Fire crews want to put out small fires in upper storeys and on roofs before a ladder is in place. We need a six-rotor drone that carries dry powder canisters to the fire and releases them there.

1. Volume is 200 a year. It is a middle-priced professional tool.
2. It carries four canisters from our supplier, each 60 mm across, 300 mm long and about 0.55 kg. They burst in the flames. The bottle may not be pierced, but the supplier will bond on a moulded fitting to our drawing.
3. Rated payload is 3 kg, counting the canisters and all that carries them.
4. Canisters leave one at a time, onto a fire below, without touching the aircraft. Gloved hands reload them without tools.
5. It hovers for 10 minutes fully loaded, on 44.4 V packs, for which the stations have chargers. Packs are changed without tools.
6. Full thrust is at least 1.7 times the loaded weight, for gusts beside buildings.
7. Loaded mass is at most 15 kg.
8. It measures at most 2.2 m across the turning propellers and 500 mm high.
9. It packs down by hand into a vehicle bay of 850 x 850 x 500 mm. Parts taken off are stowed beside it and are at most 700 mm long. Nobody may be able to put it together wrongly.
10. Loaded, it survives a level landing at 1.2 m/s.
11. It works in rain and hose spray, in air up to 40 °C.
12. One control on the outside cuts all drives. The motors stay dead until a second, deliberate action.

We assemble aircraft and have general machining, sheet metal, tube work, plastics forming and moulding, printing, finishing and wiring. Castings, forgings, extrusions, laminated composites, springs, rubber, circuit boards and flight electronics can be bought in.

---

**What the loads come to**

The mass budget is 12 kg. Adding up the pieces in the materials below gives an estimate of 13.5 kg, or about 13.8 kg with cables, so I size everything for 13.8 kg, or 135 N. Each rotor then hovers at about 22.5 N. At full throttle I want 44 N from each: 6 x 44 / 135 = 1.95 times the weight.

**Rotor circle and canister path**

The motors stand 750 mm from the centre with 17-inch propellers, which makes 2 x (750 + 216) = 1,932 mm across. Larger propellers would hover on less power. But the canisters leave forward, between the two front rotors, and as a pair they are 164 mm wide. With 17-inch blades the tips there are 318 mm apart, which leaves 77 mm on each side. With 24-inch blades at the 2.2 m limit, the motors stand at 795 mm, the gap is 186 mm, and 11 mm is left on each side.

**Arms that plug in**

Folding the arms down fails. From the joint to the end of the pod is 423 mm, and even at the full 500 mm height the arms would be only 412 mm above the floor. So each arm pulls out.

A 32 mm spigot slides 35.5 mm into a socket, and a captive M45 x 1.5 collar draws it home in about six and a half turns. The joint takes 44 N x 376 mm = 16.5 N m. Two pins in the socket run in slots of the spigot. One keeps the motor upright; the other differs between clockwise and anticlockwise arms. A wrong arm stops 13.5 mm out, where neither the collar (9.6 mm) nor the contacts (6 mm) reach.

The arm is 38.1 x 0.9 mm tube in 6061. Its stress is 16.4 N m / 956 mm³ = 17 MPa, and it bends 0.6 mm at full thrust. Carbon tube of that size would save about 0.2 kg on six arms. The mass limit doesn't need it, and aluminium takes rivets and a turned lead-in for the collar's O-ring.

**Two thin plates, 60 mm apart**

At the hub an arm brings 44 N x 623 mm = 27 N m. Two 1.52 mm aluminium plates, bolted above and below the arm roots, carry this as 27,400 / 61.5 = 446 N of push and pull. One plate of the same total thickness, bending over a strip 100 mm long and 140 mm wide, would tilt the arm by 0.12 rad, nearly 7°.

The battery, 196 x 92 x 75 mm and 2.5 kg, stands in the middle through a window in the upper plate. Under the belly it would push the canisters 75 mm down, and the lower ones are only 64 mm off the floor.

The arm roots are moulded in PA6-GF30: at 1,200 a year one tool pays, and it forms tapered skin, bolt columns and cover seat together. The dome and belly are only 200 a year each, so they are formed from ABS sheet. They part near the plane of the arms, so each comes off its tool.

**Motor, heat and current**

At hover a propeller needs 0.5 N m at 5,450 rpm, and at full thrust 1.0 N m at 7,700 rpm. The motor is rated at 0.75 N m, with 1.0 N m at peak. At 210 rpm/V it gives 0.045 N m per ampere, so the peak is 22 A, and the speed controller is rated at 40 A.

The motor stands on the 8 mm tongue of an aluminium mount that plugs into the arm tube, so the moulded pod carries no thrust. The tongue should ring at about 300 Hz, above the rotor's 128 turns a second but only just above the 257 passes of its two blades; this is still to be tested.

The controller lies on the pod's floor, a slotted aluminium disc in the propeller's wash. At an estimated 3.5 K/W its 6 W warm it by 21 K, to 61 °C on a 40 °C day.

Hovering takes 6 x 0.5 N m x 571 rad/s = 1.7 kW at the shafts, or about 2.0 kW from the pack. Of the 488 Wh I use 80%: 390 / 2,000 h = 11.7 minutes.

**Throwing canisters, not dropping them**

Four bottles abreast, hung 64 mm off the floor where the legs stand wide, have 377 mm between them. That leaves gaps of at most 27 mm, too tight for gloves. Two rows of two leave 44 mm between neighbours. But a canister dropped from the upper row would fall onto the lower one, so each is thrown forward.

An acetal shoe on the bottle runs inside a slotted 12.7 mm rail, against a spring. The spring gives 54 N loaded and 16 N after 40 mm: 35 N x 0.04 m = 1.4 J. Without friction the 0.54 kg canister would reach 2.3 m/s; I expect about 1.8 m/s.

A half-round stainless sear, 5 mm in diameter, holds the shoe. Turning it takes 54 N x 2.5 mm x (0.2 + 0.3) = 0.07 N m, against a servo rated at 0.1 N m and 0.3 N m at peak. To reload, the servo opens the sear, the canister is pushed home from the front, 0.7 mm past its held place, and the sear shuts.

**Legs for a hard landing**

Suppose each leg is held only at its top. Its foot then gives 1 mm for 55 N, and 1.2 m/s on four legs, with the rotors still carrying the weight, brings 1.2 x √(220,000 x 13.8) = 2,090 N, or about 520 N a leg. At the bracket's mouth that is 520 N x 135 mm = 70 N m. Tube of 15.875 x 1.2 mm has 189 mm³, so the stress is 371 MPa. 6061 would yield at 276 MPa; 7075-T6 holds 503 MPa.

Cross bars tie the legs at two heights and carry the rails. 7075 doesn't weld well, so split nylon tees are bolted through the tubes. There are 24 halves to an aircraft, 4,800 a year, which suits moulding.

**Bought parts, wiring and the way in**

Motors, propellers, speed controllers, servos, battery and flight electronics are bought. The flight controller stands on four dampers of 1.5 N/mm. With 82 g on them they ring at √(6,000 / 0.082) / 2π = 43 Hz, below the rotors' 91 turns a second at hover.

Current runs from the battery through a 150 A fuse and a solid-state switch to a distribution board in the belly. From there a power pair and a signal pair run inside each arm. One button opens the switch; a second frees the motors. It does so through a latch on the board, which blocks the signals to all six speed controllers after each switching-on. Only the second button can set it; the flight controller's software can't.

The dome lifts off after two quarter turns of knobs under the belly. Then straps and plug free the battery. With the battery and its tray out, the board comes up through both plates.

**Order of assembly**

Nuts are pressed into the lower plate first. Belly and leg brackets follow, then the arm roots and the upper plate with its electronics, the board and the tray. The two racks slide onto the legs of one side, the other two legs are pushed in, and the skids go on. Each arm is finished on the bench and plugged in. The propellers go on after a check of direction; battery and dome come last.

**Check against the brief**

1. Volume: processes chosen for 200 a year. Price: not costed; parts and labour must still be added up.
2. Four canisters: met in the layout. The shoe is bonded, and the bottle stays whole. But acetal bonds badly, so the shoe must be pretreated and its bond pull-tested.
3. Payload 3 kg: not shown. By estimate 2.2 kg of canisters and about 0.9 kg of rack with its cross bars make 3.1 kg; the rack must be weighed and lightened to suit.
4. One at a time: met, by four separate sears and servos. Release: to be tested, as the upper canisters pass 1.5 mm under their hangers and only 7 mm above the screw heads of the lower rack. A canister falls about 0.7 m before it passes the front rotors, so it must be released above the fire and can't be thrown level through a window. Reloading needs no tools; with gloves it is to be tested.
5. Hover: 11.7 minutes by estimate, to be tested. Battery change without tools: met.
6. Thrust: 1.95 by calculation, to be tested. 2.5 kg is light for a cased pack; 0.3 kg more gives 1.91. A nearly empty pack gives less, so the test needs one.
7. Mass: not shown until the aircraft is weighed. About 13.8 kg by estimate is only 8% within 15 kg, and over my own 12 kg budget.
8. Size: met, 1,932 mm across and 448 mm high.
9. Packing: met. The body is 748 mm across its sockets and 448 mm high, and an arm with its blade turned outward is 634 mm long, contacts included. Safe assembly: missed. Wrong arms can't be fitted, but nothing detects a collar that is left loose. Such an arm can work its way out in flight, so each arm root needs a sensor that sees its collar only when it is screwed home, and the motors must stay dead until all six do; that costs six sensors with their wiring and sealing. Still to be worked out are the kind of sensor, its seat beside the collar's face, the distance at which it switches and a sealed way for its lead into the root. The model below doesn't have the sensors, and no aircraft may be released without them. The two dome latches can be left open unnoticed too, and need the same interlock.
10. Landing: to be tested. The bars stiffen the legs. That may double the force, but it halves the lever, to 68 mm at the lower tee. The bracket grips only 19 mm of leg and is the first place to watch; its stress with the bars in place is still to be worked out.
11. Rain and spray: to be tested. Foam seals turn spray, but the hull isn't watertight. The power board is bare in the model and must be coated. Heat: to be tested.
12. Cut-off: met in the circuit. But turning propellers surround the button, so the switch also needs a cut-off by radio. Second action: met in the circuit, as the latch on the board doesn't depend on the flight controller's software. If the latch fails in flight, all six rotors stop, as they do if the switch fails. That stays open: the buyer must be asked whether it calls for a parachute. Reloading needs the power on, with hands between the front rotors, so after each landing the crew must switch off and on again before they reload; nothing forces them to. The circuit must be changed so that sears open for reloading only with the latch clear. Full thrust draws about 128 A. In a hull at 60 °C a fuse carries about a tenth less than its rating: one of 125 A would carry 112 A and could blow in a long gust, and all six rotors would stop. One of 150 A carries 135 A, only 5% above an estimate, so the current must be measured before fuse and plug are settled. The plug is rated at 150 A too, and the switch at 200 A. At full thrust the 8 AWG leads, at 60 °C themselves, lose 39 W a metre. With 29 J/K of copper in each metre they warm by about 1.3 K a second, or 40 K in half a minute, which their silicone insulation bears. Full thrust is still for seconds only.

design.py (build123d, millimetres) builds the pieces and their assembly, and ends with product, the parts list, where each made piece names the folder of its shop programs. Its other words: bodies: what moves as one, the first standing still; joins: how the copies of a body hold; joints: a tree, each at 0 in the pose drawn; after: joints that move first; holds_by: the pair that keeps a setting, or hand, or load; stops: copies that meet at the end of a range; followers: pushed along until they touch; springs: their two ends; cables: drawn only; order: each copy with the way it comes from, and how far; show: about six seconds of the product at work; comes_out: pulls right out; yearly: how many are made in a year; spec: the ratings, loads, sizes and flows of such a product; drives: what moves each axis; tools: tool points with their payload; balances: it walks, flies, swims or balances. Part 1 of 3:

FILE: design.py
"""Fire-fighting hexacopter: shelled hub, six plug-in arms, skids and four rails that each throw an extinguishing canister."""

import functools
import math

from build123d import *


# ---- Layout. Heights are measured from the plane of the arms, radii from the middle of the hub.
ARM_HEIGHT = 360
MOTOR_RADIUS = 750
ARM_ANGLES = [60 * k for k in range(6)]
BLADE_ANGLES = [60, 73, 75, 65, 160, 132]
DRAFT = math.tan(math.radians(0.6))
M3_CLEAR, M4_CLEAR = 3.4, 4.5

BODY_R, DOME_H, BELLY_H = 172, 88, 73
BELLY_FLAT = 65
SHELL_T, SEAM = 2, 0.2  # the seam is the trimming allowance between the rims
STUB_END, STUB_D, STUB_BLEND = 180, 62.2, 12
PANEL_ANGLE, PANEL_DIP, PANEL_OFFSET, PANEL_DROP = 150, 40, 137.2, 85  # flat for the buttons
BUTTON_D, BEZEL_D, BUTTON_PITCH, GASKET_T = 12, 14, 19, 0.7
LEG_WINDOW_X, LEG_WINDOW_W, LEG_WINDOW_R = (50, 106), 24, 6.5
BELLY_GROMMET, HUB_GROMMET = (10, 12, 4), (20, 24, 15)  # hole, flange and bore
DRAIN_D, DRAIN_Y, PAYLOAD_WAY = 4, 40, (26, 62)
SEAL_ANGLES, SEAL_ARC, SEAL_W, SEAL_H, SEAL_SQUEEZE = range(30, 360, 60), 31, 2.8, 7.5, 1.5
STUB_SEAL_T, STUB_SEAL_W = 1, 4

PLATE_T, PLATE_R = 1.52, 146
FLOOR_Z, DECK_Z = -31, 29  # the plates' inner faces
UNDER_Z, TOP_Z = FLOOR_Z - PLATE_T, DECK_Z + PLATE_T
CLINCH = {3: (4.2, 6.3, 1.5), 4: (5.4, 7.9, 2)}  # self-clinching nuts M3 and M4: hole, body and height; standoffs take the same hole
HUB_BOLTS = [(r, side * 31.5) for r in (118, 136) for side in (1, -1)]  # along and across each arm
LUG_R, LUG_Y, LUG_D, LUG_TOP = 127, 38, 6.6, 4  # two lugs screw each arm root to the lower plate on its own
WELL, WINDOW, TRIM_LEG, TRIM_T = (166, 102), (206, 104), 3.5, 1.2  # openings of the lower and the upper plate; the power board passes both
BEARER_X, BEARER_W, BEARER_T, BELLY_HOLE_Y, BELLY_DROP, BELLY_WASHER = 40, 12, 1.9, 58, 30, (9, 3.2, 0.8)
BOARD, BOARD_T, BOARD_HOLE_Y, BOARD_RISE = (124, 88), 2, 38, 8
BEARER_Z = FLOOR_Z - BELLY_DROP - BEARER_T
BOARD_Z = BEARER_Z + BOARD_RISE + BOARD_T
BOARD_SOCKET_PITCH, BOARD_INLET = 24, (11, -33)  # three arm sockets at each end, and the supply's screw terminals
ARM_WAY_R, LEAD_WAY_X, LEAD_WAY_Y = 107, 70, 68  # cable ways through the plates
BATTERY, BATTERY_PAD_T, HANDLE = (196, 92, 75), 3, (110, 16, 30, 5)  # the handle's length, width, height and thickness
TRAY_T, TRAY_BEND, TRAY_H, TRAY_PLAY, TRAY_END, TRAY_TAB, TRAY_SCREWS = 1.21, 1.5, 12, 0.5, 94, (16, 42), (180, 58)
BATTERY_Z = FLOOR_Z + TRAY_T + BATTERY_PAD_T
STRAP_X, STRAP_W, STRAP_T = 70, 20, 1.5
DECK_Y, DECK_SIZE, DAMPER_GRID, DAMPER_H, DAMPER_THREAD = 80, (86, 48), (74, 36), 12, 4
CONTROLLER_Z = TOP_Z + DAMPER_H + PLATE_T
SUPPLY_Y, POLE_Y, SUPPLY_BASE = -70, 6, 8  # connector, fuse and switch stand in a row, each on two screws
MAINS_X, MAINS_BODY, MAINS_NOSE, MAINS_SCREWS = -76, (22, 24, 13), (10, 21, 10), [(16, 7), (16, -7)]  # battery connector, from where its halves meet
FUSE_AT, FUSE, FUSE_SCREWS = (-20, -80), (52, 20, 18), [(20, -4), (-20, -4)]
SWITCH_AT, SWITCH, SWITCH_SCREWS = (33, -73), (34, 30, 16), [(12, -10), (-12, -10)]
MAINS_Z = TOP_Z + MAINS_BODY[2] / 2
RADIO_X, RADIO_Y, RADIO, RECEIVER = 71, 70, (46, 26, 11), (44, 24, 13)
CONTROLLER, RELEASE_DRIVER, RELEASE_DRIVER_Y = (62, 42, 15), (34, 50, 12), 10
SATELLITE_D, SATELLITE_H, SATELLITE_Y = 38, 10, 72
ANTENNA = (46, 10, 1)  # under the covers of the two rear arm roots, clear of plates and battery

# ---- The dome lifts off; a latch at the front and one at the rear hold it. Sizes are those of the front one.
LATCH_Y, PLATE_EDGE_Y, KEEPER_Y, LATCH_ANGLES = -126, -138, -141, (0, 180)
KNOB_D, KNOB_Z, STEM_D, JOURNAL_D, LATCH_FLAT = 14, (-65, -54), 10, 7.9, 3
SPRING_H = 1  # the wave spring as fitted
WING_D, WING_Z, WING = 3, -61, (12, 18)  # a pin through the knob; its long end points the way of the cam
CAM_Z, CAM_T, CAM_W, CAM_REACH, CAM_DISC = TOP_Z + SPRING_H, 2.28, 16, 23, 14
LATCH_TOP, FLAT_Z, STOP_HEAD, CAM_PLAY = CAM_Z + CAM_T, CAM_Z - 0.3, 5.5, 0.15
LATCH_OUT = [(KNOB_D / 2, KNOB_Z[0], 0.8), (KNOB_D / 2, KNOB_Z[1], 0.8), (STEM_D / 2, KNOB_Z[1]), (STEM_D / 2, DECK_Z, 0.3), (JOURNAL_D / 2, DECK_Z), (JOURNAL_D / 2, LATCH_TOP, 0.2)]
STOP_R, DETENT_R, DETENT_HOLE, DETENT_BALL, DETENT_L, DETENT_GAP = 11.3, 11, 1.8, 2.5, 9, 0.4  # a ball plunger clicks into the cam, open and shut
DETENT_Z = CAM_Z - math.sqrt(DETENT_BALL ** 2 - DETENT_HOLE ** 2) / 2
WASHER_D, WASHER_BORE, WASHER_T, SHAFT_TAP_L = 10.4, 4.3, 1.5, 9  # on the end of the latch shaft

ROOT_START, ROOT_TIP, ROOT_D = 114, 364, 57
ROOT_CURVE = [(182, ROOT_D), (212, 58.5), (240, 59), (262, 58), (282, 55), (321, 48), (ROOT_TIP, 41)]  # radius, diameter
ROOT_BORE = [(ROOT_START, 53.6), (262, 50.6), (282, 50), (316, 44), (325, 41), (329, 37.85), (ROOT_TIP, 37.1)]
COVER_R, COVER_Z, COVER = 243, 29, (70, 33, 3)
COVER_SCREWS, HATCH, COVER_GASKET_T = (61, 24), (53, 25), 1
COVER_SEAT = COVER_Z - 0.8 * COVER_GASKET_T
SADDLE_R, SADDLE = 142, (2.8, 44)

# ---- Arm coupling. Lathe profiles are (radius, height) with a third figure for a chamfer; angles run round the arm from its underside.
TUBE_D, TUBE_WALL = 38.1, 0.9
TUBE_LEAD_L, TUBE_LEAD_ANGLE, TUBE_LEAD_BLEND = 1.2, 20, 1  # lead-in to ISO 3601-2 for the collar's O-ring, under the collar's lip
TUBE_LEAD_D = TUBE_D - 2 * TUBE_LEAD_L * math.tan(math.radians(TUBE_LEAD_ANGLE))
LAP_D = 36  # bonded inside the tube
COLLAR_D, COLLAR_L, COLLAR_EDGE, COLLAR_LIP = 52, 16, 2, 3.4
THREAD_D, THREAD_PITCH, THREAD_L = 45, 1.5, 10  # M45 x 1.5
FIT_D, FIT_L, INSERT_D, INSERT_L = 32, 36, 26, 10  # 32 H7
FLANGE_D, FLANGE_T, LAP_L, LAP_BORE = 42.8, 3, 55, 33.6
# Two pins in the socket run in slots of the spigot. One sets the rotor upright, the other tells the two hands of arm apart.
# An arm of the wrong hand, or a rolled one, stops on them 13.5 mm out, where the collar (9.6) and the contacts (6) don't reach.
KEY_D, KEY_Z, KEY_TIP_R, KEY_ANGLE, CODE_ANGLES = 4, -24, 14.3, 180, {1: 70, -1: 250}  # anticlockwise and clockwise
KEY_SLOT, CODE_SLOT, SLOT_L = 4.06, 4.6, 14
FIXING_ANGLES = (35, -35)  # screws and rivets set and secure each bonded lap
SOCKET_SCREW_Z, SOCKET_SCREW_R, RIVET_HOLE, SPIGOT_RIVET, MOUNT_RIVET = -41, 22.7, 3.3, 49.5, 25  # rivets: from the tube's ends
GROOVE_D, GROOVE_Z = 29.6, (-9, -7)  # for O-ring 29 x 1.5
BRAKE_D, BRAKE_Z = 40.6, (0.8, 2.65)  # for O-ring 38 x 1.5, whose grip on the tube keeps the collar from shaking loose
JOINT_R = ROOT_TIP + THREAD_L  # where socket and spigot meet
INSERT_Z = -FIT_L - INSERT_L
SOCKET_END, SOCKET_R = INSERT_Z - 2, 18.45
SOCKET_OUT = [(SOCKET_R, SOCKET_END, 0.8), (SOCKET_R, -THREAD_L), (THREAD_D / 2, -THREAD_L, 1), (THREAD_D / 2, 0, 1)]
SOCKET_IN = [(11.5, SOCKET_END, 0.3), (11.5, INSERT_Z), (INSERT_D / 2, INSERT_Z), (INSERT_D / 2, -FIT_L, 0.5), (FIT_D / 2, -FIT_L), (FIT_D / 2, 0, 0.7)]
NOSE_R, NOSE_END = FIT_D / 2 - 0.03, 0.5 - FIT_L
SPIGOT_OUT = [(NOSE_R, NOSE_END, 0.8), (NOSE_R, 0), (FLANGE_D / 2, 0, 0.3), (FLANGE_D / 2, FLANGE_T, 0.3), (LAP_D / 2, FLANGE_T), (LAP_D / 2, FLANGE_T + LAP_L, 0.5)]
SPIGOT_IN = [(INSERT_D / 2, NOSE_END, 0.3), (INSERT_D / 2, NOSE_END + INSERT_L), (12, NOSE_END + INSERT_L), (12, -21), (INSERT_D / 2, -20), (INSERT_D / 2, FLANGE_T),
             (LAP_BORE / 2, 7), (LAP_BORE / 2, FLANGE_T + LAP_L, 0.3)]
COLLAR_MOUTH, COLLAR_BORE, RELIEF_D = COLLAR_LIP - COLLAR_L, 38.7, 45.4

POD_D, POD_H, POD_EDGE, POD_MOUTH = 94, 54, 3.5, 81
POD_WALL, POD_LIP = 2, 2.8
NECK_END, NECK_BLEND = 58, 7
POD_TOP = POD_H / 2
TUBE_START = JOINT_R + FLANGE_T
TUBE_L = MOTOR_RADIUS - NECK_END - TUBE_START

# ---- Motor mount: a plug in the arm tube that ends in a flat tongue under the motor. Lengths run outward from the motor's axis.
MOUNT_LAP, SHANK_D, SHANK_FLAT, SHANK_BORE, BULKHEAD = 45, 34, 15.5, 28, (-47, -43)
TONGUE_T, TONGUE_END, TONGUE_FILLET, MOUNT_WAY_D, MOUNT_WAY_DROP = 8, 28, 3, 10, 8.5
MOUNT_WAY_MOUTH = 10.8  # the leads lie on both edges of their way: a drill's point chamfers the one in the bore, tumbling rounds the one in the pod
MOUNT_START = -NECK_END - MOUNT_LAP
MOUNT_OUT = [(LAP_D / 2, MOUNT_START, 0.5), (LAP_D / 2, -NECK_END), (SHANK_D / 2, -NECK_END), (SHANK_D / 2, TONGUE_END, 0.8)]
MOUNT_IN = [(LAP_BORE / 2, MOUNT_START, 0.3), (LAP_BORE / 2, -NECK_END - 6), (SHANK_BORE / 2, -NECK_END - 3), (SHANK_BORE / 2, BULKHEAD[0])]

# ---- The speed controller lies on the pod's floor, an aluminium disc in the propeller's wash, whose slots let the motor's air in
SINK_D, SINK_POST_X, SINK_POST_L, SINK_SLOTS, SINK_SLOT_R, SINK_SLOT_W, SINK_SLOT_ARC = 89.4, 24, 17, 8, 36, 7, 24
SINK_Z = -TONGUE_T - SINK_POST_L
ESC, ESC_X, ESC_SCREWS = (23, 50, 11), -8, [(-5, 18), (-5, -18)]
MOTOR_PLUG_Y, MR60_BODY, MR60_NOSE = 14, (14, 20.6, 8.2), (7, 18, 5.6)
FEED_PLUG_Y, XT30_BODY, XT30_NOSE = -14, (10, 15, 5.6), (6, 13, 4.2)
PLUG_GRIP = 0.04

# ---- Motor; it stands on the tongue, in the plane of the arms
BELL_D, BELL_EDGE_Z, BELL_CROWN_Z, BOSS_D, PROP_Z = 78, 31, 35, 30, 42
STATOR_D, STATOR_Z, STATOR_H, RING_Z, RING_H = 68, 8, 10, 7, 12
BASE_D, BASE_CIRCLE, BASE_PILOT, BASE_TAP_L, SHAFT_D, CEILING_Z = 40, 32, 12, 7.5, 8, 31  # four M3 on 32 mm
BELL_VENTS, BELL_VENT = 12, (15, 2.6)  # just above the pod's rim
PROP_BORE, PROP_CIRCLE, PROP_HUB_D, PROP_HUB_T, PROP_TAP_L = 10, 20, 32, 4.4, 8  # standard hub: 10 mm bore, four M3 on 20 mm
CAP_D, CAP_T = 30, 3.04

# ---- Propeller, 17 x 5.9
BLADE_LAND = 0.9
BLADE = [(10, 10.5, 10.5, 0, 3.4), (22, 10.5, 11, 4, 4.2), (40, 14.5, 18, 17, 4.3), (62, 19, 26, 20, 4.1), (90, 19, 25.5, 15, 3.6), (120, 17, 21.5, 11, 3),
         (150, 14.5, 17, 9, 2.4), (180, 11, 12, 7.5, 1.9), (203, 7.5, 7.5, 7, 1.5), (216, 3, 3, 6, 1.1)]  # radius, lead, trail, pitch angle, thickness

GEAR_D, GEAR_WALL, SLEEVE_D, SLEEVE_BORE, SLEEVE_L = 15.875, 0.9, 21, 16.1, 32
SKID_X, SKID_Z, SKID_L = 236, SLEEVE_D / 2 - ARM_HEIGHT, 296
LEG_Y, SPLAY = 117, 25
LEG_WALL = 1.2
SIN, COS = math.sin(math.radians(SPLAY)), math.cos(math.radians(SPLAY))
BAR_Z = (-92, -204)
BAR_SEAT, BAR_BRANCH, LEG_SEAT, LEG_BRANCH = 15.5, 40, 10.5, 42
TEE_BORE, TEE_GAP, TEE_BOLT, BOLT_FLAT = 15.9, 0.4, 28, 11.5  # each tee is two halves, bolted through both tubes
TEE_SLIDE, TEE_LEAD = 16.15, 0.6  # a leg slides in its bore until its own bolt draws the halves onto it
TIP_D, TIP_WALL, TIP_L, TIP_RISE, TIP_SEAT = 9.525, 1.2, 80, 30, 4
ELBOW_Y, ELBOW_LAP, TIP_SLEEVE_D, TIP_SLEEVE_L = 154, 14, 17, 24
BRACKET_W, BRACKET_L, BRACKET_LAP, BRACKET_FLANGE, BRACKET_SCREWS = 20, 30, 19, (35, 6.4), (-18, -30)
BRACKET_FILLET, BRACKET_BOLT = 5, 21

# ---- Payload rack
RAIL_D, RAIL_WALL, RAIL_X, RAIL_Y, RAIL_DROP = 12.7, 1.6, 52, (-185, 200), 22
HANGER_W, HANGER_TOP, HANGER_BOTTOM, HANGER_BORES = 19.05, 11, -30.5, (16, 12.8)
PAYLOAD_PLATE, PLATE_SPACER_TUBE, SPACER_L = (176, 248), (6.35, 1.5), 10.5
EDGE_BREAK = 0.3  # on the cut edges of payload plate and rails, which the loader's hands meet
PAYLOAD_Z = BAR_Z[0] + HANGER_TOP + SPACER_L
CAN_D, CAN_NOSE, CAN_L, CAN_TAIL, CAN_DRUM_D, CAN_DROP = 60, 46, 170, 84, 48, 40
CAN_Y = (-180, -16)  # where the upper and the lower noses begin

# ---- Release. A shoe on each canister runs inside its rail. It is pushed home against a spring, and a half-round sear turns into its groove.
# When the servo turns the sear away, 1.4 J throw the canister forward at about 1.8 m/s, clear of the rack. Lengths run back from where its nose begins.
SHOE, SHOE_D, SHOE_FLAT, SHOE_WEB = (25, 135), 9.2, 2.8, 3.6
RAIL_SLOT, HANGER_SLOT = 4.2, 5.6  # along their undersides
OVERTRAVEL = 0.7  # a shoe is pushed so far past its held place, for the sear to shut freely
RAIL_SLOT_END = SHOE[1] + OVERTRAVEL
RAIL_OUT, RAIL_IN = ([(r, y, EDGE_BREAK) for y in RAIL_Y] for r in (RAIL_D / 2, RAIL_D / 2 - RAIL_WALL))
RAIL_SLOT_LAND = math.sqrt(RAIL_D ** 2 - RAIL_SLOT ** 2) / 2 - EDGE_BREAK  # from the axis to where the slot's chamfer begins
SEAR_AT, SEAR_RISE, SEAR_D, SEAR_FLAT_L, SEAR_NOTCH = 87, 3.4, 5, 10, 5.6
SEAR_HEAD_D, SEAR_HEAD_L, SEAR_GAP, SEAR_SCREW = 10, 6, 0.3, 2.4
BLOCK, BLOCK_TOP = (-13, 24), 11.05  # the block's ends from the sear
PUSHER_L, PUSHER_PILOT, PUSHER_STROKE, SEAT_PIN_D = 7, (6.2, 4), 40, 2.5
EJECTOR_D, EJECTOR_WIRE, EJECTOR_COILS, EJECTOR_L, EJECTOR_FREE = 9, 1.2, 40, 61, 118  # 54 N loaded, 16 N at the stop
STOP_AT, SEAT_AT = SHOE[1] - PUSHER_STROKE - 1.5, SHOE[1] + 2 * PUSHER_L + EJECTOR_L
SHOE_RELIEF_W, SHOE_RELIEF_DEPTH, SHOE_RELIEF_LEAD = 4.8, 1, 2.2  # in the shoe's flat, for the block screw's tip; it runs so far past the screw's axis
SHOE_RELIEF_L = SHOE[1] + OVERTRAVEL - STOP_AT + SHOE_RELIEF_LEAD
SERVO, SERVO_AXIS, SERVO_SCREWS, SERVO_EAR, SERVO_POST_L, SPLINE_D, SPLINE_L = (23, 12, 22), 5.8, (-8.5, 19.5), (4, 2.2), 15, 4.8, 4  # micro servo


def leg_run(z):
    """The distance along a leg from its skid up to height z."""
    return (z - SKID_Z) / COS


def leg_x(z):
    return SKID_X - leg_run(z) * SIN


def polar(radius, angle, across=0.0):
    c, s = math.cos(math.radians(angle)), math.sin(math.radians(angle))
    return radius * c - across * s, radius * s + across * c


LEG_TOP = leg_run(UNDER_Z) - BRACKET_L + BRACKET_LAP
LEG_BOLTS = [leg_run(z) for z in BAR_Z] + [leg_run(UNDER_Z) - BRACKET_BOLT]
BAR_L = [2 * (leg_x(z) - BAR_SEAT) for z in BAR_Z]
CORNERS = [(1, 1), (1, -1), (-1, 1), (-1, -1)]
HUB_HOLES = [polar(r, a, s) for a in ARM_ANGLES for r, s in HUB_BOLTS]
LUGS = [(LUG_R, side * LUG_Y) for side in (1, -1)]
LUG_HOLES = [polar(r, a, s) for a in ARM_ANGLES for r, s in LUGS]
BELLY_HOLES = [(sx * BEARER_X, sy * BELLY_HOLE_Y) for sx, sy in CORNERS]
BOARD_HOLES = [(sx * BEARER_X, sy * BOARD_HOLE_Y) for sx, sy in CORNERS]
TRAY_HOLES = [(sx * TRAY_SCREWS[0] / 2, sy * TRAY_SCREWS[1] / 2) for sx, sy in CORNERS]
SUPPLY_HOLES = [(x + dx, y + dy) for (x, y), holes in (((MAINS_X, SUPPLY_Y), MAINS_SCREWS), (FUSE_AT, FUSE_SCREWS), (SWITCH_AT, SWITCH_SCREWS)) for dx, dy in holes]
STOPS = [(side * x, side * (LATCH_Y + y)) for side in (1, -1) for x, y in [polar(STOP_R, 135)]]
DETENTS = [(side * DETENT_R, side * LATCH_Y) for side in (1, -1)]
BOARD_SOCKETS = [(math.copysign(BOARD[0] / 2, x), round(y) * BOARD_SOCKET_PITCH) for x, y in (polar(1, a) for a in ARM_ANGLES)]
GEAR_HOLES = [(sx * (leg_x(UNDER_Z) + x), sy * LEG_Y) for sx, sy in CORNERS for x in BRACKET_SCREWS]
LOWER_WAYS = [polar(ARM_WAY_R, a) for a in ARM_ANGLES] + [(0, -LEAD_WAY_Y), (0, LEAD_WAY_Y)]
PANEL_NORMAL = Vector(*polar(math.cos(math.radians(PANEL_DIP)), PANEL_ANGLE), -math.sin(math.radians(PANEL_DIP)))
PANEL_ACROSS = Vector(*polar(0, PANEL_ANGLE, 1), 0)
PANEL = Plane(PANEL_NORMAL * PANEL_OFFSET + PANEL_NORMAL.cross(PANEL_ACROSS) * PANEL_DROP, x_dir=PANEL_ACROSS, z_dir=PANEL_NORMAL)
UP = (Align.CENTER, Align.CENTER, Align.MIN)
DOWN = (Align.CENTER, Align.CENTER, Align.MAX)


def chamfered(corners):
    """The points of a closed outline, with each corner that has a third figure cut off by so much."""
    points = []
    for before, here, after in zip(corners[-1:] + corners[:-1], corners, corners[1:] + corners[:1]):
        if len(here) == 2:
            points.append(here)
            continue
        for other in (before, after):
            share = here[2] / math.dist(here[:2], other[:2])
            points.append((here[0] + (other[0] - here[0]) * share, here[1] + (other[1] - here[1]) * share))
    return points


def outline(corners, plane=Plane.XZ):
    with BuildSketch(plane) as sketch:
        with BuildLine():
            Polyline(*chamfered(corners), close=True)
        make_face()
    return sketch.sketch


def half_section(outside, inside=None):
    """The section of a turned piece, from its outside and its bore, both listed upward."""
    return outline(outside + (inside or [(0, outside[0][1]), (0, outside[-1][1])])[::-1])


def radial(angle, radius, z):
    """A place on a round piece along z, facing outward."""
    return Rot(0, 0, angle) * Pos(radius, 0, z) * Rot(0, 90, 0)


# ================================================================ shell

def ellipsoid(height, wall):
    with BuildPart() as part:
        with BuildSketch(Plane.XZ.rotated((0, 0, 30))):
            with BuildLine():
                meridian = Spline([(x * (BODY_R - wall), z * (height - wall)) for x, z in (polar(1, a) for a in range(-90, 91, 10))], tangents=[(1, 0), (-1, 0)])
                Line(meridian @ 1, meridian @ 0)
            make_face()
        revolve(axis=Axis.Z)
    return part.part


@functools.cache
def hull(side, wall, reach=STUB_END):
    """The body above (1) or below (-1) the arms with its six flared stubs, less a wall."""
    with BuildPart() as part:
        add(ellipsoid(DOME_H if side > 0 else BELLY_H, wall))
        for angle in ARM_ANGLES:
            with BuildSketch(Plane((0, 0, 0), x_dir=(0, 0, -side), z_dir=(*polar(1, angle), 0)).offset(140)):
                Circle(STUB_D / 2 - wall)
            extrude(amount=60)
        fillet(part.edges().filter_by(GeomType.BSPLINE), STUB_BLEND + wall)
        with BuildSketch():
            RegularPolygon(reach, 6, major_radius=False, rotation=30)
        extrude(amount=side * (DOME_H + 1 if side > 0 else BELLY_FLAT - wall), mode=Mode.INTERSECT)
        if side < 0:
            with Locations(PANEL.offset(-wall)):
                Box(73, 50, 10, align=UP, mode=Mode.SUBTRACT)
    return part.part


def make_dome():
    with BuildPart() as part:
        add(hull(1, 0))
        add(hull(1, SHELL_T, STUB_END + 3), mode=Mode.SUBTRACT)
        split(bisect_by=Plane.XY.offset(SEAM))
    return part.part


def make_belly():
    with BuildPart() as part:
        add(hull(-1, 0))
        add(hull(-1, SHELL_T, STUB_END + 3), mode=Mode.SUBTRACT)
        with BuildSketch():
            with Locations([(sx * sum(LEG_WINDOW_X) / 2, sy * LEG_Y) for sx, sy in CORNERS]):
                RectangleRounded(LEG_WINDOW_X[1] - LEG_WINDOW_X[0], LEG_WINDOW_W, LEG_WINDOW_R)
            with Locations(BELLY_HOLES):
                Circle(M3_CLEAR / 2)
            with Locations((0, LATCH_Y), (0, -LATCH_Y)):
                Circle(KNOB_D / 2 + 0.5)
            with Locations((0, DRAIN_Y), (0, -DRAIN_Y)):
                Circle(DRAIN_D / 2)
            with Locations(PAYLOAD_WAY):
                Circle(BELLY_GROMMET[0] / 2)
        extrude(amount=-BELLY_H, mode=Mode.SUBTRACT)
        with BuildSketch(PANEL):
            with GridLocations(BUTTON_PITCH, 0, 3, 1):
                Circle(BUTTON_D / 2 + 0.1)
        extrude(amount=4, both=True, mode=Mode.SUBTRACT)
    return part.part


def make_keeper():
    """Bonded in the dome against its shut cam, which takes up the scatter of forming; the cam rides up its ramp and onto its top."""
    with BuildPart() as part:
        extrude(outline([(-15, 17), (15, 17), (15, CAM_Z - 1.5), (8, CAM_Z), (-15, CAM_Z)], Plane.XZ.offset(-KEEPER_Y)), amount=22, dir=(0, -1, 0))
        add(ellipsoid(DOME_H, SHELL_T + 0.1), mode=Mode.INTERSECT)
    return part.part


def make_latch_shaft():
    """A knob with a hole for its wing below, a flat for the cam above."""
    with BuildPart() as part:
        revolve(half_section(LATCH_OUT), axis=Axis.Z)
        with Locations((LATCH_FLAT + 2, 0, FLAT_Z)):
            Box(4, 10, 4, align=UP, mode=Mode.SUBTRACT)
        with Locations((0, 0, LATCH_TOP)):
            Hole(2, SHAFT_TAP_L)
        with Locations(Plane.XZ * Pos(0, WING_Z)):
            Hole(WING_D / 2 - 0.01)
    return part.part


def make_latch_cam():
    """The stop screw stands in the notch of its disc, and the detent's ball finds one of the two holes."""
    with BuildPart() as part:
        with BuildSketch():
            Circle(CAM_DISC)
            with Locations(Rot(0, 0, 45) * Pos(-STOP_HEAD / 2, -STOP_HEAD / 2)):
                Rectangle(2 * CAM_DISC, 2 * CAM_DISC, align=(Align.MIN, Align.MIN), mode=Mode.SUBTRACT)
            SlotCenterPoint((0, (CAM_W / 2 - CAM_REACH) / 2), (0, 0), CAM_W)
            with Locations((DETENT_R, 0), (0, -DETENT_R)):
                Circle(DETENT_HOLE / 2, mode=Mode.SUBTRACT)
        extrude(amount=CAM_T)
        with BuildSketch():
            Circle(JOURNAL_D / 2 + CAM_PLAY)
            split(bisect_by=Plane.YZ.offset(LATCH_FLAT + CAM_PLAY), keep=Keep.BOTTOM)
        extrude(amount=CAM_T, mode=Mode.SUBTRACT)
    return part.part


def make_retaining_washer():
    return tube(WASHER_D, (WASHER_D - WASHER_BORE) / 2, 0, WASHER_T)


# ================================================================ hub

def make_lower_plate():
    with BuildPart() as part:
        with BuildSketch():
            Circle(PLATE_R)
            with Locations(HUB_HOLES + LUG_HOLES + BELLY_HOLES + TRAY_HOLES):
                Circle(CLINCH[3][0] / 2, mode=Mode.SUBTRACT)
            with Locations(GEAR_HOLES):
                Circle(CLINCH[4][0] / 2, mode=Mode.SUBTRACT)
            with Locations((0, LATCH_Y), (0, -LATCH_Y)):
                Circle(STEM_D / 2 + 0.3, mode=Mode.SUBTRACT)
            with Locations(LOWER_WAYS):
                Circle(HUB_GROMMET[0] / 2, mode=Mode.SUBTRACT)
            RectangleRounded(*WELL, 4, mode=Mode.SUBTRACT)
        extrude(amount=PLATE_T)
    return part.part


def make_upper_plate():
    with BuildPart() as part:
        with BuildSketch():
            Circle(PLATE_R)
            Rectangle(2 * PLATE_R + 2, -2 * PLATE_EDGE_Y, mode=Mode.INTERSECT)  # the keepers pass these flats
            RectangleRounded(*WINDOW, 8, mode=Mode.SUBTRACT)
            with Locations(HUB_HOLES):
                Circle(M3_CLEAR / 2, mode=Mode.SUBTRACT)
            with Locations((0, DECK_Y)):
                RectangleRounded(56, 36, 8, mode=Mode.SUBTRACT)
                with GridLocations(*DAMPER_GRID, 2, 2):
                    Circle(M3_CLEAR / 2, mode=Mode.SUBTRACT)
            with Locations((0, LATCH_Y), (0, -LATCH_Y)):
                Circle(JOURNAL_D / 2 + 0.2, mode=Mode.SUBTRACT)
            with Locations(STOPS + SUPPLY_HOLES):
                Circle(CLINCH[3][0] / 2, mode=Mode.SUBTRACT)
            with Locations(DETENTS):
                Circle(CLINCH[4][0] / 2, mode=Mode.SUBTRACT)
            with Locations((LEAD_WAY_X, SUPPLY_Y)):
                Circle(HUB_GROMMET[0] / 2, mode=Mode.SUBTRACT)
            with Locations(SWITCH_AT):
                Circle(7, mode=Mode.SUBTRACT)
        extrude(amount=PLATE_T)
    return part.part


def make_avionics_deck():
    with BuildPart() as part:
        with BuildSketch():
            RectangleRounded(*DECK_SIZE, 6)
            with GridLocations(*DAMPER_GRID, 2, 2):
                Circle(M3_CLEAR / 2, mode=Mode.SUBTRACT)
            RectangleRounded(40, 22, 5, mode=Mode.SUBTRACT)
        extrude(amount=PLATE_T)
    return part.part


def make_power_board():
    with BuildPart() as part:
        with BuildSketch():
            RectangleRounded(*BOARD, 3)
            with Locations(BOARD_HOLES):
                Circle(1.6, mode=Mode.SUBTRACT)
        extrude(amount=BOARD_T)
    return part.part


def make_board_bearer():
    """Bonded in the belly, it backs two of the belly's screws and carries the power board, whose screws face up."""
    with BuildPart() as part:
        with BuildSketch():
            SlotCenterToCenter(2 * BELLY_HOLE_Y, BEARER_W, rotation=90)
            with GridLocations(0, 2 * BELLY_HOLE_Y, 1, 2):
                Circle(1.6, mode=Mode.SUBTRACT)
            with GridLocations(0, 2 * BOARD_HOLE_Y, 1, 2):
                Circle(CLINCH[3][0] / 2, mode=Mode.SUBTRACT)
        extrude(amount=BEARER_T)
    return part.part


def tray_plan(side, end):
    """The tray's floor with its windows, its sides and tabs reaching so far from the middle."""
    with BuildSketch() as sketch:
        Rectangle(2 * TRAY_END, 2 * side)
        with GridLocations(0, sum(TRAY_TAB), 1, 2):
            Rectangle(2 * end, TRAY_TAB[1] - TRAY_TAB[0])
        with GridLocations(58, 0, 2, 1):
            RectangleRounded(48, 60, 8, mode=Mode.SUBTRACT)
        with Locations(TRAY_HOLES):
            Circle(M3_CLEAR / 2, mode=Mode.SUBTRACT)
    return sketch.sketch


def channel(inside, plane):
    """The section of the tray between two upturned edges."""
    with BuildSketch(plane) as sketch:
        RectangleRounded(inside + 2 * TRAY_T, 4 * TRAY_H, TRAY_BEND + TRAY_T, align=UP[1:])
        with Locations((0, TRAY_T)):
            RectangleRounded(inside, 4 * TRAY_H, TRAY_BEND, align=UP[1:], mode=Mode.SUBTRACT)
        Rectangle(2 * inside, 2 * TRAY_H, mode=Mode.INTERSECT)
    return sketch.sketch


def make_battery_tray():
    """It stops the battery all round, and is the lid of the well over the power board."""
    with BuildPart() as part:
        extrude(channel(BATTERY[1] + 2 * TRAY_PLAY, Plane.YZ), amount=TRAY_END, both=True)
        for side in (1, -1):
            extrude(channel(BATTERY[0] + 2 * TRAY_PLAY, Plane.XZ.offset(side * TRAY_TAB[0])), amount=TRAY_TAB[1] - TRAY_TAB[0], dir=(0, -side, 0))
        extrude(tray_plan(BATTERY[1], BATTERY[0]), amount=TRAY_H, mode=Mode.INTERSECT)
    return part.part


def make_battery_pad():
    with BuildPart() as part:
        with BuildSketch():
            RectangleRounded(2 * TRAY_END, BATTERY[1] - 6, 6)
            with Locations(TRAY_HOLES):
                SlotOverall(16, 9, mode=Mode.SUBTRACT)
        extrude(amount=BATTERY_PAD_T)
    return part.part


# ================================================================ arms

def root_room(past=0):
    """The inside of an arm root, along x."""
    bore = [(r, d / 2) for r, d in ROOT_BORE]
    with BuildPart() as part:
        revolve(outline([(ROOT_START - past, 0), *([(ROOT_START - past, bore[0][1])] if past else []), *bore, (ROOT_TIP, 0)], Plane.XY), axis=Axis.X)
    return part.part


def make_arm_root(moulded=False):
    with BuildPart() as part:
        with BuildSketch(Plane.XZ):
            with BuildLine():
                Spline([(r, -d / 2) for r, d in ROOT_CURVE], tangents=[(1, 0), (1, 0.08)])
                Polyline((ROOT_TIP, -ROOT_CURVE[-1][1] / 2), (ROOT_TIP, 0), (ROOT_START, 0), (ROOT_START, -ROOT_D / 2), (ROOT_CURVE[0][0], -ROOT_D / 2))
            make_face()
        revolve(axis=Axis.X)
        for height in (DECK_Z, FLOOR_Z):  # four bolt columns with their webs
            with BuildSketch():
                with Locations(HUB_BOLTS):
                    Circle(3.9)
                with Locations([(r, s * 0.75) for r, s in HUB_BOLTS]):
                    Rectangle(2.6, 16)
                with Locations([((HUB_BOLTS[0][0] + HUB_BOLTS[2][0]) / 2, s) for _, s in HUB_BOLTS[:2]]):
                    Rectangle(HUB_BOLTS[2][0] - HUB_BOLTS[0][0], 2.6)
            extrude(amount=height, taper=0.6)
        for height in (LUG_TOP, FLOOR_Z):
            with BuildSketch():
                with Locations(LUGS):
                    Circle(LUG_D / 2)
                with Locations([(r, s * 0.9) for r, s in LUGS]):
                    Rectangle(2.4, 5)
            extrude(amount=height, taper=0.6)
        with BuildSketch():  # the saddle takes a leg's thrust from the rim of the lower plate
            with Locations((SADDLE_R, 0)):
                Rectangle(*SADDLE)
        extrude(amount=FLOOR_Z, taper=0.6)
        with BuildSketch(Plane.XY.offset(18)):  # seat of the cover
            with Locations((COVER_R, 0)):
                RectangleRounded(COVER[0] + 0.4, COVER[1] + 0.4, 2.2)
        extrude(amount=COVER_SEAT - 18, taper=1)
        with Locations((COVER_R, 0, COVER_SEAT)):
            Box(COVER[0] + 0.6, COVER[1], 5, align=UP, mode=Mode.SUBTRACT)
        add(root_room(), mode=Mode.SUBTRACT)
        with BuildSketch(Plane.XY.offset(COVER_SEAT)):
            with Locations((COVER_R, 0)):
                RectangleRounded(*HATCH, 2)
        extrude(amount=-12, taper=1, mode=Mode.SUBTRACT)
        for holes, top in ((HUB_BOLTS, DECK_Z), (LUGS, LUG_TOP)):
            for height in (top, FLOOR_Z):
                with BuildSketch():
                    with Locations(holes):
                        Circle(M3_CLEAR / 2 - 0.32 * moulded)
                extrude(amount=height, taper=-0.55 * moulded, mode=Mode.SUBTRACT)
        with Locations((COVER_R, 0, COVER_SEAT)), GridLocations(*COVER_SCREWS, 2, 2):
            Hole(1.25 if moulded else 1.5, 10)
        if not moulded:
            with Locations([Pos(JOINT_R, 0, 0) * Rot(0, 90, 0) * radial(a, SOCKET_SCREW_R + 1, SOCKET_SCREW_Z) for a in FIXING_ANGLES]):
                CounterSinkHole(1.55, 4.36, 8, counter_sink_angle=90)
    return part.part


def make_root_cover():
    with BuildPart() as part:
        with BuildSketch():
            RectangleRounded(*COVER[:2], 2)
        extrude(amount=COVER[2])
        with Locations((0, 0, COVER[2])), GridLocations(*COVER_SCREWS, 2, 2):
            CounterSinkHole(M3_CLEAR / 2, 3.36, counter_sink_angle=90)
    return part.part


def make_cover_gasket():
    with BuildPart() as part:
        with BuildSketch():
            RectangleRounded(*COVER[:2], 2)
            RectangleRounded(*HATCH, 2, mode=Mode.SUBTRACT)
            with GridLocations(*COVER_SCREWS, 2, 2):
                Circle(M3_CLEAR / 2, mode=Mode.SUBTRACT)
        extrude(amount=COVER_GASKET_T)
    return part.part


def make_arm_socket():
    """It has a hole for the code pin of either hand. Its two screws also hold and clock the connector, which stops on a shoulder."""
    with BuildPart() as part:
        revolve(half_section(SOCKET_OUT, SOCKET_IN), axis=Axis.Z)
        with Locations([radial(a, SOCKET_R, KEY_Z) for a in (KEY_ANGLE, *CODE_ANGLES.values())]):
            Hole(KEY_D / 2 - 0.01, 4)
        with Locations([radial(a, SOCKET_R, SOCKET_SCREW_Z) for a in FIXING_ANGLES]):
            Hole(1.5, 7)
    return part.part


def arm_spigot(hand):
    """The key's slot also clocks the connector, which stops on a shoulder."""
    with BuildPart() as part:
        revolve(half_section(SPIGOT_OUT, SPIGOT_IN), axis=Axis.Z)
        revolve(outline([(GROOVE_D / 2, GROOVE_Z[0]), (FIT_D, GROOVE_Z[0]), (FIT_D, GROOVE_Z[1]), (GROOVE_D / 2, GROOVE_Z[1])]), axis=Axis.Z, mode=Mode.SUBTRACT)
        for angle, width in ((KEY_ANGLE, KEY_SLOT), (CODE_ANGLES[hand], CODE_SLOT)):
            with Locations(Rot(0, 0, angle) * Pos(INSERT_D / 2, 0, NOSE_END)):
                Box(8, width, SLOT_L, align=UP, mode=Mode.SUBTRACT)
        with Locations([radial(a, LAP_D / 2, FLANGE_T + SPIGOT_RIVET) for a in FIXING_ANGLES]):
            Hole(RIVET_HOLE / 2, 3)
    return part.part


def make_arm_spigot_ccw():
    return arm_spigot(1)


def make_arm_spigot_cw():
    return arm_spigot(-1)


def make_collar():
    """Its lip draws the spigot's flange against the socket."""
    with BuildPart() as part:
        revolve(half_section([(COLLAR_D / 2, COLLAR_MOUTH), (COLLAR_D / 2, COLLAR_LIP)],
                             [(THREAD_D / 2, COLLAR_MOUTH, 0.3), (THREAD_D / 2, -FLANGE_T), (RELIEF_D / 2, -FLANGE_T), (RELIEF_D / 2, 0), (COLLAR_BORE / 2, 0), (COLLAR_BORE / 2, COLLAR_LIP, 0.3)]), axis=Axis.Z)
        fillet(part.edges().filter_by(GeomType.CIRCLE).group_by(SortBy.RADIUS)[-1], COLLAR_EDGE)
        with Locations((0, 0, BRAKE_Z[0])):
            Cylinder(BRAKE_D / 2, BRAKE_Z[1] - BRAKE_Z[0], align=UP, mode=Mode.SUBTRACT)
    return part.part


def tube(d, wall, start, end):
    with BuildPart() as part:
        with BuildSketch(Plane.XY.offset(start)):
            Circle(d / 2)
            Circle(d / 2 - wall, mode=Mode.SUBTRACT)
        extrude(amount=end - start)
    return part.part


def make_arm_tube():
    """The collar goes on greased over the lead-in at its inner end, so that the O-ring crosses no hole. Its four rivet holes are drilled in one jig."""
    r, bore = TUBE_D / 2, TUBE_D / 2 - TUBE_WALL
    with BuildPart() as part:
        with BuildSketch(Plane.XZ) as wall:
            Polygon((bore, 0), (TUBE_LEAD_D / 2, 0), (r, TUBE_LEAD_L), (r, TUBE_L), (bore, TUBE_L), align=None)
            fillet(wall.vertices().group_by(Axis.Y)[1], TUBE_LEAD_BLEND)
        revolve(axis=Axis.Z)
        with Locations([radial(a, TUBE_D / 2, z) for a in FIXING_ANGLES for z in (SPIGOT_RIVET, TUBE_L - MOUNT_RIVET)]):
            Hole(RIVET_HOLE / 2, 3)
    return part.part


def neck_room(start):
    """The bore of a pod's neck, from so far out to the inside of the pod; its flat lies on that of the motor mount."""
    end = POD_D / 2 - 8
    with BuildPart() as part:
        with BuildSketch(Plane.YZ.offset(-end)):
            Circle(SHANK_D / 2 + 0.03)
            split(bisect_by=Plane.XZ.offset(-SHANK_FLAT - 0.03), keep=Keep.TOP)
        extrude(amount=end - start, taper=-0.6)
    return part.part


def make_pod():
    r, top, lip = POD_D / 2, POD_TOP, POD_TOP - POD_LIP
    with BuildPart() as part:
        with BuildSketch(Plane.XZ) as skin:
            with BuildLine():
                ThreePointArc((r - 0.55, -top), (r, 0), (r - 0.55, top))
                Polyline((r - 0.55, top), (0, top), (0, -top), (r - 0.55, -top))
            make_face()
            fillet(skin.vertices().group_by(Axis.Y)[-1].sort_by(Axis.X)[-1], POD_EDGE)
        revolve(axis=Axis.Z)
        with BuildSketch(Plane.YZ.offset(-NECK_END)):
            Circle(TUBE_D / 2)
        extrude(amount=25)
        fillet([e for e in part.edges().filter_by(GeomType.BSPLINE) if e.center().X < 0], NECK_BLEND)
        inner = r - POD_WALL
        revolve(outline([(0, -top), (inner, -top), (inner - POD_H * DRAFT, lip, 1), (POD_MOUTH / 2, lip), (POD_MOUTH / 2 + 0.1, top), (0, top)]), axis=Axis.Z, mode=Mode.SUBTRACT)
        add(neck_room(NECK_END + 1), mode=Mode.SUBTRACT)
    return part.part


def make_motor_mount():
    """Along z, with the motor on the face x = 0. It takes thrust and heat straight into the arm tube; the motor rocks on it at about 300 Hz, and turns at 128 at most."""
    with BuildPart() as part:
        revolve(half_section(MOUNT_OUT, [*MOUNT_IN, (0, BULKHEAD[0]), (0, TONGUE_END)]), axis=Axis.Z)
        with BuildSketch(Plane.XZ):
            with Locations([(x, BULKHEAD[1] + TONGUE_END * 2) for x in (-SHANK_D / 2, TONGUE_T + SHANK_D / 2)]):
                RectangleRounded(SHANK_D, TONGUE_END * 4, TONGUE_FILLET)
            with Locations((-SHANK_FLAT, -NECK_END)):
                Rectangle(SHANK_D, NECK_END, align=(Align.MAX, Align.MIN))
        extrude(amount=SHANK_D, both=True, mode=Mode.SUBTRACT)
        with Locations((MOUNT_WAY_DROP, 0, BULKHEAD[1] + TONGUE_FILLET)):  # the leads' way, and the drill's point
            Cylinder(MOUNT_WAY_D / 2, MOUNT_WAY_D, align=DOWN, mode=Mode.SUBTRACT)
            Cone(MOUNT_WAY_D / 2, 0, 0.3 * MOUNT_WAY_D, align=UP, mode=Mode.SUBTRACT)
        with Locations(Plane((MOUNT_WAY_DROP, 0, BULKHEAD[0]), z_dir=(0, 0, -1))):
            CounterSinkHole(MOUNT_WAY_D / 2, MOUNT_WAY_MOUTH / 2, BULKHEAD[1] - BULKHEAD[0], counter_sink_angle=118)
        with Locations(Plane.YZ):
            Hole(BASE_PILOT / 2 + 0.05)
            with PolarLocations(BASE_CIRCLE / 2, 4, start_angle=45):
                Hole(M3_CLEAR / 2)
            with GridLocations(0, 2 * SINK_POST_X, 1, 2):
                Hole(1.5)
        with Locations([radial(a, LAP_D / 2, -NECK_END - MOUNT_RIVET) for a in FIXING_ANGLES]):
            Hole(RIVET_HOLE / 2, 3)
    return part.part


def make_heat_sink():
    """About 3.5 K/W in hover, so that the controller's 6 W warm it by 21 K."""
    with BuildPart() as part:
        with BuildSketch():
            Circle(SINK_D / 2)
            with PolarLocations(0, SINK_SLOTS):
                SlotArc(Edge.make_circle(SINK_SLOT_R, start_angle=-SINK_SLOT_ARC / 2, end_angle=SINK_SLOT_ARC / 2), SINK_SLOT_W, mode=Mode.SUBTRACT)
            with Locations([(side * SINK_POST_X, 0) for side in (1, -1)] + [(ESC_X + x, y) for x, y in ESC_SCREWS]):
                Circle(M3_CLEAR / 2, mode=Mode.SUBTRACT)
        extrude(amount=PLATE_T)
    return part.part


# ================================================================ propellers

def blade_section(radius, lead, trail, angle, thick, hand):
    """A flat-bottomed aerofoil; the blade along +x moves toward +y if hand is 1."""
    slope, low = math.tan(math.radians(angle)), (PROP_HUB_T - thick) / 2
    point = lambda share, rise: (hand * (y := lead - share * (lead + trail)), low + y * slope + rise)
    back = [point(share, BLADE_LAND + (thick - BLADE_LAND) * full) for share, full in ((0, 0), (0.1, 0.62), (0.33, 1), (0.66, 0.7), (1, 0))]
    with BuildSketch(Plane.YZ.offset(radius)) as sketch:
        with BuildLine():
            Spline(back)
            Polyline(back[-1], point(1, 0), point(0, 0), back[0])
        make_face()
    return sketch.sketch

def blade(hand):
    with BuildPart() as part:
        loft([blade_section(*row, hand) for row in BLADE])
    return part.part


def propeller(hand):
    r = PROP_HUB_D / 2
    with BuildPart() as part:
        revolve(half_section([(r, 0, 0.3), (r, PROP_HUB_T, 0.3)]), axis=Axis.Z)
        with PolarLocations(0, 2):
            add(blade(hand))
        with PolarLocations(PROP_CIRCLE / 2, 4, start_angle=45):
            Hole(1.6)
        Hole(PROP_BORE / 2)
    return part.part


def make_propeller_ccw():
    return propeller(1)


def make_propeller_cw():
    return propeller(-1)


def make_propeller_cap():
    with BuildPart() as part:
        with BuildSketch():
            Circle(CAP_D / 2)
            Circle(PROP_BORE / 2 + 0.1, mode=Mode.SUBTRACT)
            with PolarLocations(PROP_CIRCLE / 2, 4, start_angle=45):
                Circle(M3_CLEAR / 2, mode=Mode.SUBTRACT)
        extrude(amount=CAP_T)
    return part.part


# ================================================================ landing gear

def rod(d, start, end, direction):
    """A cylinder that lies along a direction from the origin."""
    return Solid.make_cylinder(d / 2, end - start, Plane(Vector(direction) * start, z_dir=direction))


def tee_rooms(branch, seat, length, through, bore):
    """The through bore of a tee and the stepped bore of its branch, each with a lead-in."""
    mouth = lambda d, end, way: Solid.make_cone(d / 2, d / 2 + TEE_LEAD, TEE_LEAD, Plane(Vector(way) * (end - TEE_LEAD), z_dir=way))
    return [rod(through, -SLEEVE_L / 2, SLEEVE_L / 2, (0, 0, 1)), rod(bore, seat, length, branch), rod(TEE_BORE - 3, 0, seat, branch),
            mouth(bore, length, branch), *(mouth(through, SLEEVE_L / 2, (0, 0, side)) for side in (1, -1))]


def tee_half(branch, seat, length, *bores):
    """The +y half of a sleeve along z with a branch in the xz plane."""
    bolts = [(0, 0), (TEE_BOLT * branch[0], TEE_BOLT * branch[2])]
    with BuildPart() as part:
        Cylinder(SLEEVE_D / 2, SLEEVE_L)
        add(rod(SLEEVE_D - 0.6, 0, length, branch))
        with BuildSketch(Plane.XZ):
            with Locations(bolts):
                Circle(4.2)
        extrude(amount=-BOLT_FLAT, taper=2)
        for room in tee_rooms(branch, seat, length, *bores):
            add(room, mode=Mode.SUBTRACT)
        with Locations([Plane.XZ * Pos(*bolt) for bolt in bolts]):
            Hole(1.6)
        split(bisect_by=Plane.XZ.offset(-TEE_GAP / 2), keep=Keep.BOTTOM)
    return part.part


BRACE_TEE, FOOT_TEE = ((-COS, 0, SIN), BAR_SEAT, BAR_BRANCH, TEE_SLIDE, TEE_BORE), ((-1, 0, 0), LEG_SEAT, LEG_BRANCH, TEE_BORE, TEE_SLIDE)
TIP_WAY = (math.cos(math.radians(TIP_RISE)), 0, math.sin(math.radians(TIP_RISE)))


def make_brace_tee_left():
    return tee_half(*BRACE_TEE)


def make_brace_tee_right():
    with BuildPart() as part:
        add(tee_half(*BRACE_TEE))
        mirror(about=Plane.XZ, mode=Mode.REPLACE)
    return part.part


def make_foot_tee():
    return tee_half(*FOOT_TEE)


def make_skid_elbow():
    seat, r = SKID_L / 2 - ELBOW_Y, TIP_SLEEVE_D / 2
    with BuildPart() as part:
        with BuildSketch():
            with BuildLine():
                Polyline((r + 0.3, 0), (seat - ELBOW_LAP, 0), (seat - ELBOW_LAP, SLEEVE_D / 2), (seat + 1, SLEEVE_D / 2), (0, r + 0.3))
                RadiusArc((0, r + 0.3), (r + 0.3, 0), r + 0.3)
            make_face()
        revolve(axis=Axis.X)
        add(rod(TIP_SLEEVE_D, 0, TIP_SLEEVE_L, TIP_WAY))
        add([rod(SLEEVE_BORE, seat - ELBOW_LAP, seat, (1, 0, 0)), rod(TIP_D, seat, -0.5, (1, 0, 0)), rod(TIP_D + 0.2, TIP_SEAT, TIP_SLEEVE_L, TIP_WAY)], mode=Mode.SUBTRACT)
    return part.part


def make_leg():
    with BuildPart() as part:
        add(tube(GEAR_D, LEG_WALL, LEG_SEAT, LEG_TOP))
        with Locations([Plane.XZ * Pos(0, run) for run in LEG_BOLTS] + [Plane.YZ * Pos(0, TEE_BOLT)]):
            Hole(1.6)
    return part.part


def cross_bar(length):
    with BuildPart() as part:
        add(tube(GEAR_D, GEAR_WALL, -length / 2, length / 2))
        with Locations([plane * Pos(0, side * run) for plane, run in ((Plane.YZ, RAIL_X), (Plane.XZ, length / 2 + BAR_SEAT - TEE_BOLT)) for side in (1, -1)]):
            Hole(1.6)
    return part.part


def make_upper_bar():
    return cross_bar(BAR_L[0])


def make_lower_bar():
    return cross_bar(BAR_L[1])


def make_skid():
    with BuildPart() as part:
        add(tube(GEAR_D, GEAR_WALL, -SKID_L / 2, SKID_L / 2))
        with Locations([Plane.XZ * Pos(0, side * LEG_Y) for side in (1, -1)]):
            Hole(1.6)
    return part.part


def make_skid_tip():
    return tube(TIP_D, TIP_WALL, 0, TIP_L)


def bracket_profile():
    """Seen along y. The origin is where the leg's axis meets the lower plate."""
    half, (reach, thick) = BRACKET_W / 2, BRACKET_FLANGE
    end = [(BRACKET_L * SIN + side * half * COS, -BRACKET_L * COS + side * half * SIN) for side in (-1, 1)]
    with BuildSketch() as sketch:
        Polygon((-reach, 0), (-reach, -thick), (thick * SIN / COS - half / COS, -thick), *end, (half / COS, 0), align=None)
        fillet(sketch.vertices().group_by(Axis.Y)[2].sort_by(Axis.X)[-1], BRACKET_FILLET)
    return sketch.sketch


def make_leg_bracket():
    with BuildPart() as part:
        extrude(Plane.XZ * bracket_profile(), amount=BRACKET_W / 2, both=True)
        add(rod(HANGER_BORES[0], BRACKET_L - BRACKET_LAP, BRACKET_L, (SIN, 0, -COS)), mode=Mode.SUBTRACT)
        with Locations(Plane.XZ * Pos(BRACKET_BOLT * SIN, -BRACKET_BOLT * COS)):
            Hole(1.6)
        with Locations([(x, 0, 0) for x in BRACKET_SCREWS]):
            Hole(M4_CLEAR / 2)
    return part.part


# ================================================================ payload rack

def rail(nose):
    """Along z, with +x up. The end of its slot stops the shoe just past the sear; the spring then sets it back onto the shut sear."""
    r = RAIL_D / 2
    with BuildPart() as part:
        revolve(half_section(RAIL_OUT, RAIL_IN), axis=Axis.Z)
        for start, flare in ((0, 0), (RAIL_SLOT_LAND, 45)):  # the slot, then its chamfer
            with BuildSketch(Plane.ZY.offset(start)):
                with Locations((RAIL_Y[0], 0)):
                    SlotOverall(2 * (nose + RAIL_SLOT_END - RAIL_Y[0]), RAIL_SLOT)
            extrude(amount=r + 1 - start, taper=-flare, mode=Mode.SUBTRACT)
        with Locations((SEAR_RISE - SEAR_NOTCH / 2 + r, 0, nose + SEAR_AT)):
            Box(RAIL_D, RAIL_D, SEAR_NOTCH, mode=Mode.SUBTRACT)
        with Locations([radial(0, r, z) for z in (LEG_Y, -LEG_Y, nose + STOP_AT)]):
            Hole(1.55, r)
        with Locations(Plane.XZ * Pos(0, nose + SEAT_AT + SEAT_PIN_D / 2)):
            Hole(SEAT_PIN_D / 2 - 0.01)
    return part.part


def make_upper_rail():
    return rail(CAN_Y[0])


def make_lower_rail():
    return rail(CAN_Y[1])


def make_hanger():
    """One screw passes through the cross bar, threads into the web and pins the rail's wall. The shoe passes through its slot."""
    with BuildPart() as part:
        with BuildSketch(Plane.XY.offset(HANGER_BOTTOM)):
            RectangleRounded(HANGER_W, HANGER_W, 1.5)
        extrude(amount=HANGER_TOP - HANGER_BOTTOM)
        with Locations(Plane.YZ):
            Hole(HANGER_BORES[0] / 2)
        with Locations(Plane.XZ * Pos(0, -RAIL_DROP)):
            Hole(HANGER_BORES[1] / 2)
        with Locations((0, 0, -RAIL_DROP)):
            Box(HANGER_SLOT, HANGER_W, HANGER_W, align=DOWN, mode=Mode.SUBTRACT)
        with Locations((0, 0, HANGER_TOP)):
            Hole(M3_CLEAR / 2, HANGER_TOP)
            Hole(1.5, HANGER_TOP + RAIL_DROP)
    return part.part


def make_release_block():
    """It lies as its rail does, with the origin abreast of the sear, and takes the servo on either side. Its screw pins it to the rail and stops the pusher."""
    with BuildPart() as part:
        with BuildSketch(Plane.XY.offset(BLOCK[0])):
            with Locations((BLOCK_TOP - HANGER_W / 2, 0)):
                RectangleRounded(HANGER_W, HANGER_W, 1.5)
            Circle(HANGER_BORES[1] / 2, mode=Mode.SUBTRACT)
            with Locations((-HANGER_W / 2, 0)):
                Rectangle(HANGER_W, HANGER_SLOT, mode=Mode.SUBTRACT)
        extrude(amount=BLOCK[1] - BLOCK[0])
        with Locations(Plane.XZ * Pos(SEAR_RISE, 0)):
            Hole(SEAR_D / 2)
        with Locations([Plane.XZ * Pos(SEAR_RISE, z) for z in SERVO_SCREWS]):
            Hole(1)
        with Locations(radial(0, BLOCK_TOP, STOP_AT - SEAR_AT)):
            Hole(1.5, BLOCK_TOP)
    return part.part


SEAR_NECK = HANGER_W / 2 + SEAR_GAP
SEAR_END = SEAR_NECK + SEAR_HEAD_L
SEAR_OUT = [(SEAR_D / 2 - 0.03, -HANGER_W / 2, 0.4), (SEAR_D / 2 - 0.03, SEAR_NECK), (SEAR_HEAD_D / 2, SEAR_NECK, 0.3), (SEAR_HEAD_D / 2, SEAR_END, 0.3)]
PUSHER_OUT = [(SHOE_D / 2, 0, 0.2), (SHOE_D / 2, PUSHER_L, 0.2), (PUSHER_PILOT[0] / 2, PUSHER_L), (PUSHER_PILOT[0] / 2, PUSHER_L + PUSHER_PILOT[1], 0.5)]


def make_sear():
    """Half round, toward +x, where it crosses the rail; the spring's force passes through its axis. Its head is set on the servo's spline by a screw."""
    with BuildPart() as part:
        revolve(half_section(SEAR_OUT), axis=Axis.Z)
        with Locations((-SEAR_D / 2, 0, 0)):
            Box(SEAR_D, SEAR_D, SEAR_FLAT_L, mode=Mode.SUBTRACT)
        with Locations((0, 0, SEAR_END)):
            Hole(SPLINE_D / 2 + 0.05, SPLINE_L)
        with Locations(radial(0, SEAR_HEAD_D / 2, SEAR_END - SEAR_SCREW)):
            Hole(1.5, SEAR_HEAD_D / 2)
    return part.part


def make_pusher():
    """One at each end of the spring: the rear one is its seat."""
    return turned(PUSHER_OUT)


def make_ejector_spring():
    return tube(EJECTOR_D, EJECTOR_WIRE, 0, EJECTOR_L)


def make_payload_plate(blank=False):
    with BuildPart() as part:
        with BuildSketch():
            RectangleRounded(*PAYLOAD_PLATE, 3)
            with GridLocations(94, 112, 2, 2):  # lightening windows
                RectangleRounded(58, 92, 10, mode=Mode.SUBTRACT)
        extrude(amount=PLATE_T)
        if not blank:
            chamfer(part.edges().filter_by(Plane.XY), EDGE_BREAK)
        with GridLocations(2 * RAIL_X, 2 * LEG_Y, 2, 2):
            Hole(M3_CLEAR / 2)
    return part.part


def make_spacer():
    return tube(*PLATE_SPACER_TUBE, 0, SPACER_L)


# ================================================================ bought parts

def turned(outside, inside=None):
    with BuildPart() as part:
        revolve(half_section(outside, inside), axis=Axis.Z)
    return part.part


def ring(outer, inner, height):
    return tube(outer, (outer - inner) / 2, 0, height)


def case(length, width, height, corner=3):
    with BuildPart() as part:
        with BuildSketch():
            RectangleRounded(length, width, corner)
        extrude(amount=height)
    return part.part


def bolted(body, holes, floor=0):
    """A unit with sunk holes for its fixing screws."""
    top = body.bounding_box().max.Z
    with BuildPart() as part:
        add(body)
        with Locations([(x, y, top) for x, y in holes]):
            CounterBoreHole(M3_CLEAR / 2, 3.2, top - floor - SUPPLY_BASE)
    return part.part
